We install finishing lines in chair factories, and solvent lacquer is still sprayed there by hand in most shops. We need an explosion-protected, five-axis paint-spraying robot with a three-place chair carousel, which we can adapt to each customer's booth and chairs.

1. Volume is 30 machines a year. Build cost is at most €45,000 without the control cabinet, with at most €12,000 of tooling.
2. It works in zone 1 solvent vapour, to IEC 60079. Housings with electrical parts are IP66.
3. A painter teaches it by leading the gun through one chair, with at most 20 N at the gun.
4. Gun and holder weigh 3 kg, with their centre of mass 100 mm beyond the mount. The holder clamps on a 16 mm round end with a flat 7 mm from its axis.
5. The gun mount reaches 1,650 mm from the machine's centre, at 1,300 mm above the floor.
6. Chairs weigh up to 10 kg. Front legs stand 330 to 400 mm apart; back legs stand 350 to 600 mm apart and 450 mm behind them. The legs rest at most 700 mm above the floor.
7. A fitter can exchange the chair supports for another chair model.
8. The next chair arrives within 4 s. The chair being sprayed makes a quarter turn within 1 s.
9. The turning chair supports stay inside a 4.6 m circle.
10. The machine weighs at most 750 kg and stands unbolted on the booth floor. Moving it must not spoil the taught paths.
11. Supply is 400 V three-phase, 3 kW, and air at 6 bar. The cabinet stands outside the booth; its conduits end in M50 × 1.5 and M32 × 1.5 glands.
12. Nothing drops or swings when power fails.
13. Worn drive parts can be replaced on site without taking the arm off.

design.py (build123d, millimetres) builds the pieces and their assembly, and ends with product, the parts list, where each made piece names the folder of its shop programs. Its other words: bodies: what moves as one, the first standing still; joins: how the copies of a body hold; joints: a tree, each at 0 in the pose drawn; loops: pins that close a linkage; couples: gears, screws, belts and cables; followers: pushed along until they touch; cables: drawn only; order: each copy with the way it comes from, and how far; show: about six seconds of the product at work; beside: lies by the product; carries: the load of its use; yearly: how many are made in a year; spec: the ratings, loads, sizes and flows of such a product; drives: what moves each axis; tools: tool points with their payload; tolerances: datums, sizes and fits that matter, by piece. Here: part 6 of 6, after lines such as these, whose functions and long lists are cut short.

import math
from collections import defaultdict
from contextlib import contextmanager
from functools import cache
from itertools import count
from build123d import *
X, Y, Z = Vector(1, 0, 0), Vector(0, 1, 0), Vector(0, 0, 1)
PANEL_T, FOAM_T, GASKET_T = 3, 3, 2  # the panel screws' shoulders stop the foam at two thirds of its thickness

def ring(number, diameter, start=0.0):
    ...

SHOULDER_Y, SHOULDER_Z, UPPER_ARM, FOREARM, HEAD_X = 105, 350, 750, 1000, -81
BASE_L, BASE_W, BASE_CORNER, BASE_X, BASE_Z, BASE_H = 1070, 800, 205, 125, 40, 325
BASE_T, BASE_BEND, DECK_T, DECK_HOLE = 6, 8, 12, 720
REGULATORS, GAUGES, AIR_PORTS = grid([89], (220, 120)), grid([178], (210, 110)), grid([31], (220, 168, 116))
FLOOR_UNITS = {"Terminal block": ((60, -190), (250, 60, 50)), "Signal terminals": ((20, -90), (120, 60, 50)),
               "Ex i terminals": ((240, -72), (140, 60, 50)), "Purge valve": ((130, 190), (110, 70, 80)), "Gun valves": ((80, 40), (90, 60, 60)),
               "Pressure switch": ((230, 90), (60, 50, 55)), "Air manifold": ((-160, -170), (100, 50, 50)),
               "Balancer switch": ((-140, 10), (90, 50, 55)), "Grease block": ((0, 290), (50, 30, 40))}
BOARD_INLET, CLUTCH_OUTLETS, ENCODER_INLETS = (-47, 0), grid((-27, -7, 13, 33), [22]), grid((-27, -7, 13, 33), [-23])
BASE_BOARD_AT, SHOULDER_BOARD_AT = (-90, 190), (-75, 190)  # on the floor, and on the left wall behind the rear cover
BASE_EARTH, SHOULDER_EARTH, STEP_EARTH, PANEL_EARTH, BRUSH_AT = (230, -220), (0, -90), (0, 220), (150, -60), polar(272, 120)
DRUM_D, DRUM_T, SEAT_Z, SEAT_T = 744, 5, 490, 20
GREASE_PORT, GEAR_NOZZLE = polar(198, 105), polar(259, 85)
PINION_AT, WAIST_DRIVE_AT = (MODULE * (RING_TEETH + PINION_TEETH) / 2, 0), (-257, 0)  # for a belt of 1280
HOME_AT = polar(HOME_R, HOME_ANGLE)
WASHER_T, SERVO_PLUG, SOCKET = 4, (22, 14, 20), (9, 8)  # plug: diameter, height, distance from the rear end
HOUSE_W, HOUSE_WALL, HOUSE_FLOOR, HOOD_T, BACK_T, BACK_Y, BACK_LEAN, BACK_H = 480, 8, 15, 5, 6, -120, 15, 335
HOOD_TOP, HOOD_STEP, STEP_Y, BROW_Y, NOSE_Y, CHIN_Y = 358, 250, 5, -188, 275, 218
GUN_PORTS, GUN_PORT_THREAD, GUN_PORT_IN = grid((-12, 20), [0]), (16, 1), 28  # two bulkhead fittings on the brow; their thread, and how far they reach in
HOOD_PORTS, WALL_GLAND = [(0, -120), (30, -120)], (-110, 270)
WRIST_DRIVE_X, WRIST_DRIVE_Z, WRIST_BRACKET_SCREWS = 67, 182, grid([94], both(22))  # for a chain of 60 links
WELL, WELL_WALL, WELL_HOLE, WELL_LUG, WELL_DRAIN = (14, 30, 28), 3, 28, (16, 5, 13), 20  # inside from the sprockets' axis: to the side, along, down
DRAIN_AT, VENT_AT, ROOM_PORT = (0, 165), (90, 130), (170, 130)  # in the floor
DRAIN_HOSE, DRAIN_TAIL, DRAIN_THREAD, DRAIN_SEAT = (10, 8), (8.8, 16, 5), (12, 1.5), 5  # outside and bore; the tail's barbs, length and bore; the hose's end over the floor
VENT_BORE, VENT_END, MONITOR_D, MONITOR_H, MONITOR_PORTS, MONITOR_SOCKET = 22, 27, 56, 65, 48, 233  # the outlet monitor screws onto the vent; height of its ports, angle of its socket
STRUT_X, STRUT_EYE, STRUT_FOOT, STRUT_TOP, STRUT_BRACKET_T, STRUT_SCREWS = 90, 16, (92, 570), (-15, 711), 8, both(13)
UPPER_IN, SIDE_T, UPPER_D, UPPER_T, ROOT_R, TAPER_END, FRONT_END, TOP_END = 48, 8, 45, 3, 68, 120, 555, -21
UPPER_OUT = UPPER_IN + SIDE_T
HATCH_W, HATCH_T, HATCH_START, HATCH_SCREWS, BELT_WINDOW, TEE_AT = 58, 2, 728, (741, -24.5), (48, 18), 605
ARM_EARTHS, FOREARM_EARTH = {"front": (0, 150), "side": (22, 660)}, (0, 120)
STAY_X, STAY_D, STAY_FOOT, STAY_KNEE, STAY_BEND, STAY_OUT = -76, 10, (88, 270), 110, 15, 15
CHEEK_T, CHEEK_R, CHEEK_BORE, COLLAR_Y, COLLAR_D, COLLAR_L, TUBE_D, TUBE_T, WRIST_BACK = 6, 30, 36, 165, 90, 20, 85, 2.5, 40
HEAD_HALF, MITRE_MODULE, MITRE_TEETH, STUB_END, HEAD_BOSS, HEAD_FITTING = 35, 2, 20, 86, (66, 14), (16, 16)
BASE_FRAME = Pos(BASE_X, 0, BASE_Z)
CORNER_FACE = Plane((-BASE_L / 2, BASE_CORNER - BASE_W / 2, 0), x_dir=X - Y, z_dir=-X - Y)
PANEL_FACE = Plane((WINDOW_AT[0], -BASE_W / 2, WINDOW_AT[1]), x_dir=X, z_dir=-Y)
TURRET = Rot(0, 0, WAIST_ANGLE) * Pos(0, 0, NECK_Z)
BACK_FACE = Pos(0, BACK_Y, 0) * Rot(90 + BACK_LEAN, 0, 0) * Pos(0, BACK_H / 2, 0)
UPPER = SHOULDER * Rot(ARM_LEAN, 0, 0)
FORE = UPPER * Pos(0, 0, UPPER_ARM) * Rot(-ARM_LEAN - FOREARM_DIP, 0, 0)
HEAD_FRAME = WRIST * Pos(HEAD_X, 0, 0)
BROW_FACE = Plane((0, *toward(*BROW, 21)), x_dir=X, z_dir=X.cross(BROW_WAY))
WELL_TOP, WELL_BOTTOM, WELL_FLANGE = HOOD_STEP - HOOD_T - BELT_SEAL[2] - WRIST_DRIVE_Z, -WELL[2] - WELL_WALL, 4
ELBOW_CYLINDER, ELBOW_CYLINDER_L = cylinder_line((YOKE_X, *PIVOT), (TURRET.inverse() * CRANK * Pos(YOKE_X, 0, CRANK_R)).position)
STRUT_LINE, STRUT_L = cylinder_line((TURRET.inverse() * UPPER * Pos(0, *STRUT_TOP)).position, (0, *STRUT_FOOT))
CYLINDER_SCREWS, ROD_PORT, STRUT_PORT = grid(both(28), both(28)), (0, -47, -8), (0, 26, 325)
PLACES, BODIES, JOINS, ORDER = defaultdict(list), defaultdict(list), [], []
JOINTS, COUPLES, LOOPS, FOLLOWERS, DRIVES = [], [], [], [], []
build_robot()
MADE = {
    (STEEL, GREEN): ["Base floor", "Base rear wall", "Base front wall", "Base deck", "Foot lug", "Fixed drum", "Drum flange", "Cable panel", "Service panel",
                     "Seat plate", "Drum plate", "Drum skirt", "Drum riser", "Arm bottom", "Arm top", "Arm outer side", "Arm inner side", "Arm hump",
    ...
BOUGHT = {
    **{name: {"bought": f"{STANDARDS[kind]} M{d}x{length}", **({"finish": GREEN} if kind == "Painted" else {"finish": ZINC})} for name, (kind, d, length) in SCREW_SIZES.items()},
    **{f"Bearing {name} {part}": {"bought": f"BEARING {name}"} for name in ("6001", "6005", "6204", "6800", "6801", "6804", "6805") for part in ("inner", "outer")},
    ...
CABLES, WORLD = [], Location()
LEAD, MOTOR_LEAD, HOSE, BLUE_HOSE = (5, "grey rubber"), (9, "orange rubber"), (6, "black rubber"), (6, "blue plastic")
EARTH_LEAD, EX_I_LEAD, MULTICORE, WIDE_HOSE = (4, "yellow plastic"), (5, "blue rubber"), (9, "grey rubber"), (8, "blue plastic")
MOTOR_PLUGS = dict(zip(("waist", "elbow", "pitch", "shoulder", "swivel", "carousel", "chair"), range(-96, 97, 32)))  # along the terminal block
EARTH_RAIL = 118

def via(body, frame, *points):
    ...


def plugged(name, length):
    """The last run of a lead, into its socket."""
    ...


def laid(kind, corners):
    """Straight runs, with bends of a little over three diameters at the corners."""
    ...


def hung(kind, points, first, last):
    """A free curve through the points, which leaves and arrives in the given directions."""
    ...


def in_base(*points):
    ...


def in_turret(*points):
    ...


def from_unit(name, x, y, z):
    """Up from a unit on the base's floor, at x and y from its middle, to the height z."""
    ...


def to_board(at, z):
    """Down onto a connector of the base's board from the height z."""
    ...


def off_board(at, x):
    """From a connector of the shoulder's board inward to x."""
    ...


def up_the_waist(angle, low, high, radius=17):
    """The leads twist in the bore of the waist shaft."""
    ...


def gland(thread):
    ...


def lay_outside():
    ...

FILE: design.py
def from_gland(thread, x, z, length):
    """Inward from the hole at x and z in a gland's insert."""
    return in_base(*[gland(thread) + (x, y, z) for y in (14, length)])


def lay_incoming():
    level = gland(50).Z
    for (x, z), plug in zip(sorted(ring(7, 26, 180)), MOTOR_PLUGS.values()):
        laid(MOTOR_LEAD, from_gland(50, x, z, 97 - 3 * x) + from_unit("Terminal block", plug, -18, level + z)[::-1])
    laid((10, "grey rubber"), from_gland(50, 0, 0, 267) + from_unit("Signal terminals", -30, -18, level)[::-1])
    laid((12, BLUE_HOSE[1]), from_gland(32, -6, 0, 62) + in_base((40, -325, 195)) + from_unit("Air manifold", 40, -12, 195)[::-1])
    laid((10, EX_I_LEAD[1]), from_gland(32, 7, 0, 72) + in_base((260, -200, level)) + from_unit("Ex i terminals", 20, -15, level)[::-1])
    laid((8, EX_I_LEAD[1]), from_gland(25, 0, 0, 50) + in_base((290, -220, level)) + from_unit("Ex i terminals", 50, -15, level)[::-1])


def lay_base():
    motor = lambda axis, z: from_unit("Terminal block", MOTOR_PLUGS[axis], 18, z)
    signal = lambda x, z: from_unit("Signal terminals", x, 18, z)
    safe = lambda x, z: from_unit("Ex i terminals", x, 15, z)
    earth = lambda y, z: from_unit("Terminal block", EARTH_RAIL, y, z)
    laid(MOTOR_LEAD, motor("waist", 179) + plugged("waist motor", 70))
    laid(MOTOR_LEAD, motor("carousel", 245) + plugged("carousel motor", 70))
    laid(MOTOR_LEAD, motor("chair", 178) + plugged("chair motor", 60))
    for axis, angle, side in (("shoulder", -24, -1), ("elbow", -166, 1)):
        laid(MOTOR_LEAD, motor(axis, 330) + up_the_waist(angle, 330, 195 + 14 * side) + plugged(f"{axis} motor", 49 + 14 * side))
    for axis, angle, z in (("pitch", 132, 205), ("swivel", 45, 262)):
        laid(MOTOR_LEAD, motor(axis, z) + up_the_waist(angle, z, 42) + plugged(f"{axis} motor", 96))
    laid(MULTICORE, signal(10, 150) + up_the_waist(90, 150, 232) + in_turret((-72, 17, 232), (-105, -98, 240)) + off_board(BOARD_INLET, -150)[::-1])
    laid(MULTICORE, signal(-30, 150) + in_base((-70, 20, 150), (-175, 130, 110)) + to_board(BOARD_INLET, 105))
    laid(EARTH_LEAD, earth(-12, 125) + in_base((*BASE_EARTH, 125), (*BASE_EARTH, BASE_Z + BASE_T + 18)))
    laid(EARTH_LEAD, earth(0, 290) + in_base((0, 0, 290)) + in_turret((0, 0, 120), (*SHOULDER_EARTH, 120), (*SHOULDER_EARTH, HOUSE_FLOOR + 18)))
    laid(EARTH_LEAD, earth(24, 205) + in_base((150, 110, 205), (*BRUSH_AT, 205), (*BRUSH_AT, SEAT_Z - SEAT_T - 20)))
    for turn, y, z in ((0, -24, 165), (180, 12, 312)):
        stud = via("base", BASE_FRAME * Rot(0, 0, turn) * PANEL_FACE.location, *[(*PANEL_EARTH, GASKET_T - depth) for depth in (16, 60)])
        laid(EARTH_LEAD, earth(y, z) + in_base((stud[1][1].X, stud[1][1].Y * 0.75, z)) + stud[::-1])
    for at, x in ((GREASE_PORT, -10), (GEAR_NOZZLE, 10)):
        laid(HOSE, from_unit("Grease block", x, 8, 320) + in_base((*at, 320), (*at, SEAT_Z - SEAT_T - 20)))
    laid(LEAD, signal(-50, 120) + from_unit("Balancer switch", 30, 0, 120)[::-1])
    laid(LEAD, signal(30, 125) + from_unit("Gun valves", 0, -18, 125)[::-1])
    laid(LEAD, signal(50, 190) + in_base((170, 0, 190), (*HOME_AT, 190), (*HOME_AT, SEAT_Z - SEAT_T - 20)))
    laid(EX_I_LEAD, safe(-25, 155) + from_unit("Purge valve", 20, 0, 155)[::-1])
    laid(EX_I_LEAD, safe(0, 125) + from_unit("Pressure switch", 10, 0, 125)[::-1])
    laid(EX_I_LEAD, safe(-50, 165) + in_base((110, 70, 165), (40, 70, 165)) + up_the_waist(67, 165, HOUSE_FLOOR + MONITOR_PORTS, 23) + plugged("outlet monitor", 30))
    laid(LEAD, to_board(CLUTCH_OUTLETS[0], 130)[::-1] + in_base((WAIST_DRIVE_AT[0] - 75, 0, 130)) + plugged("waist clutch", 25))
    out = plugged("waist encoder", 135)
    laid(LEAD, to_board(ENCODER_INLETS[0], 300)[::-1] + in_base((70, 60, 300), (out[0][1].X, out[0][1].Y, 300)) + out)


def lay_air():
    laid(WIDE_HOSE, from_unit("Air manifold", 20, 12, 165) + in_base((-60, 80, 165)) + from_unit("Purge valve", -35, 0, 165)[::-1])
    laid((10, BLUE_HOSE[1]), from_unit("Air manifold", 40, 12, 162) + in_base((-50, -45, 162)) + from_unit("Gun valves", -30, -18, 162)[::-1])
    for port, x, angle, z, detour in zip(GUN_PORTS, (-30, 0), (163, 12), (245, 275), ([(-10, 85), (-90, 60)], [])):
        brow = via("turret", TURRET * BROW_FACE.location, (*port, -70), (*port, -GUN_PORT_IN))
        laid(WIDE_HOSE, from_unit("Gun valves", x, 18, z) + in_base(*[(*p, z) for p in detour]) + up_the_waist(angle, z, 228) + brow)
    face = lambda at, *depths: via("base", BASE_FRAME * CORNER_FACE.location, *[(*at, -depth) for depth in depths])
    for k, port in enumerate(AIR_PORTS[:2]):
        laid(BLUE_HOSE, face(port, 10, 170) + from_unit("Air manifold", -25 - 15 * k, -12, port[1] + BASE_Z)[::-1])
    laid(BLUE_HOSE, face(AIR_PORTS[2], 10, 140) + in_base((-120, -80, 135), (40, 75, 135)) + from_unit("Pressure switch", -18, 0, 135)[::-1])
    for k, (regulator, gauge, port) in enumerate(zip(REGULATORS, GAUGES, HOOD_PORTS)):
        nipple = lambda dx, dy, depth: face((regulator[0] + dx, regulator[1] + dy), BASE_T + 60, depth)
        laid(BLUE_HOSE, from_unit("Air manifold", -25 - 15 * k, 12, regulator[1] + BASE_Z - 12) + nipple(-12, -12, 100)[::-1])
        laid(BLUE_HOSE, nipple(12, -12, 92) + face(gauge, 92, 30))
        laid(BLUE_HOSE, nipple(-14, 12, 200) + from_unit("Balancer switch", -30 + 25 * k, 0, regulator[1] + BASE_Z + 12)[::-1])
        laid(BLUE_HOSE, nipple(0, 12, 130) + up_the_waist(-110 + 40 * k, regulator[1] + BASE_Z + 12, 140) + in_turret((*port, 140), (*port, HOOD_TOP - 10)))


def lay_shoulder():
    for k, (axis, side) in enumerate((("shoulder", -1), ("elbow", 1))):
        for unit, terminals, up in (("clutch", CLUTCH_OUTLETS, -2.6), ("encoder", ENCODER_INLETS, 2.6)):
            y, z = WALL_GLAND[0], WALL_GLAND[1] + up
            turn = (-170 if side < 0 else 100) + 4 * up
            laid(LEAD, off_board(terminals[k], turn) + in_turret((turn if side < 0 else 190 - 8 * up, y, z), (side * 274, y, z)) + plugged(f"{axis} {unit}", 40))
    for k, axis in ((2, "pitch"), (3, "swivel")):
        for unit, terminals, x, low, drop in (("clutch", CLUTCH_OUTLETS, -60 - 15 * k, 124 - 12 * k, 45), ("encoder", ENCODER_INLETS, -105 - 15 * k, 100 - 12 * k, 45)):
            laid(LEAD, off_board(terminals[k], x) + in_turret((x, 46, SHOULDER_BOARD_AT[1] + terminals[k][1]), (x, 46, low)) + plugged(f"{axis} {unit}", drop))
    back = -UPPER_D - 7
    way = lambda frame, v: (frame * Pos(v)).position - frame.position
    for side, name in ((1, "right"), (-1, "left")):
        strut = TURRET * Pos(side * STRUT_X, 0, 0) * STRUT_LINE
        loop = via("upper arm", UPPER, (side * 24, back, TEE_AT), (side * 100, back, TEE_AT - 28)) + via(f"{name} strut", strut, (side * 45, 48, 235), (side * 20, 62, 305), STRUT_PORT)
        hung(HOSE, loop, way(UPPER, X * side), way(strut, -Y))
    laid(EARTH_LEAD, via("turret", TURRET * BACK_FACE, *[(*PANEL_EARTH, GASKET_T - depth) for depth in (16, 45)])
         + in_turret((60, SHOULDER_EARTH[1], 45), (12, SHOULDER_EARTH[1], 45), (3, SHOULDER_EARTH[1], HOUSE_FLOOR + 14)))
    hung(EARTH_LEAD, in_turret((*STEP_EARTH, HOOD_STEP + 18), (0, 245, 340), (0, 225, 440)) + via("upper arm", UPPER, (0, UPPER_D + 45, 125), (0, UPPER_D + 2, ARM_EARTHS["front"][1])), Z, way(UPPER, -Y))
    # The elbow's earth lead, 280 long, runs up past the joint in a bow, and keeps 60 of slack with the arm stretched; its lugs are cranked off their faces
    bow = via("upper arm", UPPER, (UPPER_OUT + 2, *ARM_EARTHS["side"]), (80, 40, 708), (106, 71, 745)) + via("forearm", FORE, (97, 107, 56), (49, 131, 55), (*FOREARM_EARTH, CHEEK_R + 2))
    hung(EARTH_LEAD, bow, way(UPPER, (X + Y * 2 + Z * 6).normalized()), way(FORE, -(X * 2 + Y + Z).normalized()))
    tail = (0, SHOULDER_Y + WELL_DRAIN)  # the drain hose is drawn from the tail's end
    laid((DRAIN_HOSE[0], "clear"), in_turret((*tail, WRIST_DRIVE_Z + WELL_BOTTOM - DRAIN_TAIL[1]), (*tail, 110), (*DRAIN_AT, 65), (*DRAIN_AT, HOUSE_FLOOR + DRAIN_SEAT)))
    laid(BLUE_HOSE, in_turret((*ROOM_PORT, HOUSE_FLOOR + 16)) + plugged("room pressure", ROOM_PORT[0] - VENT_AT[0] - MONITOR_D / 2 - SOCKET[1]))
    slack = in_turret((-35, -25, 470), (-115, -75, 500), (-70, -135, 495), (-12, -126, 440), (*HOOD_PORTS[0], HOOD_TOP + 16))
    hung(HOSE, via("upper arm", UPPER, (0, back, TEE_AT - 24), (0, back, 400), (0, back, 240), (0, back - 8, 190)) + slack, way(UPPER, -Z), -Z)
    cap = TURRET * ELBOW_CYLINDER
    hung(HOSE, in_turret((*HOOD_PORTS[1], HOOD_TOP + 16)) + in_turret((32, -126, 440)) + via("elbow cylinder", cap, (-48, -56, -92), (-12, -53, -62), ROD_PORT), Z, way(cap, Z))


lay_outside()
lay_incoming()
lay_base()
lay_air()
lay_shoulder()

product = {
    "name": "Five-axis pressurised spray robot with chair carousel",
    "yearly": 30,
    "pieces": {**{name: {"folder": name.lower().replace(" ", "_"), "material": material, "finish": finish} for (material, finish), names in MADE.items() for name in names}, **BOUGHT},
    "bodies": dict(BODIES),
    "joins": JOINS,
    "joints": JOINTS,
    "couples": COUPLES,
    "loops": LOOPS,
    "followers": FOLLOWERS,
    "drives": DRIVES,
    "tools": [{"on": "Tool stub-1", "at": list((HEAD_FRAME * Pos(0, 0, -STUB_END)).position), "payload_kg": 3}],
    "cables": CABLES,
    "order": ORDER,
    "tolerances": {"together": [["Elbow sprocket", "Forearm cheek"], ["Bracket foot", "Drum plate"]]},
    "beside": ["Teach plug-1"],
    "carries": [{"on": ["Rest plate-1", "Rest plate-2", "Fixture bar-1"], "newtons": 100}],  # a chair
    "show": [{"move": {"stay": STAY_OUT}, "seconds": 0.3},
             {"move": {"carousel": 120, "shoulder": -10, "elbow": 10}, "seconds": 1.5},
             {"move": {"carousel": 0, "waist": -20, "shoulder": -38, "elbow": 8, "pitch": 50, "swivel": -40}, "seconds": 1.5},
             {"move": {"waist": 20, "shoulder": -45, "elbow": 5, "pitch": 70, "swivel": 40, "chair output": 180}, "seconds": 1.2},
             {"move": {"waist": -15, "shoulder": -56, "elbow": 20, "pitch": 30, "swivel": -60, "chair output": 360}, "seconds": 1.2},
             {"move": {"waist": 0, "shoulder": 0, "elbow": 0, "pitch": 0, "swivel": 0, "chair output": 0}, "seconds": 1.4}],
    # IP66 holds for the base and the shoulder housing while they are pressurised; the clutches' coils and the encoders under the side covers are potted to it. The arm's belts lie open, and the belt well drains through the housing's floor.
    "spec": {"grams": 650000, "volts": 400, "watts": 3000, "ip": 66,
             "flows": [{"of": "air", "bar": 0.01, "in": [*FLOOR_UNITS["Purge valve"][0], 150], "out": list((TURRET * Pos(*VENT_AT, HOUSE_FLOOR + 15)).position), "bore": 20}]},
}
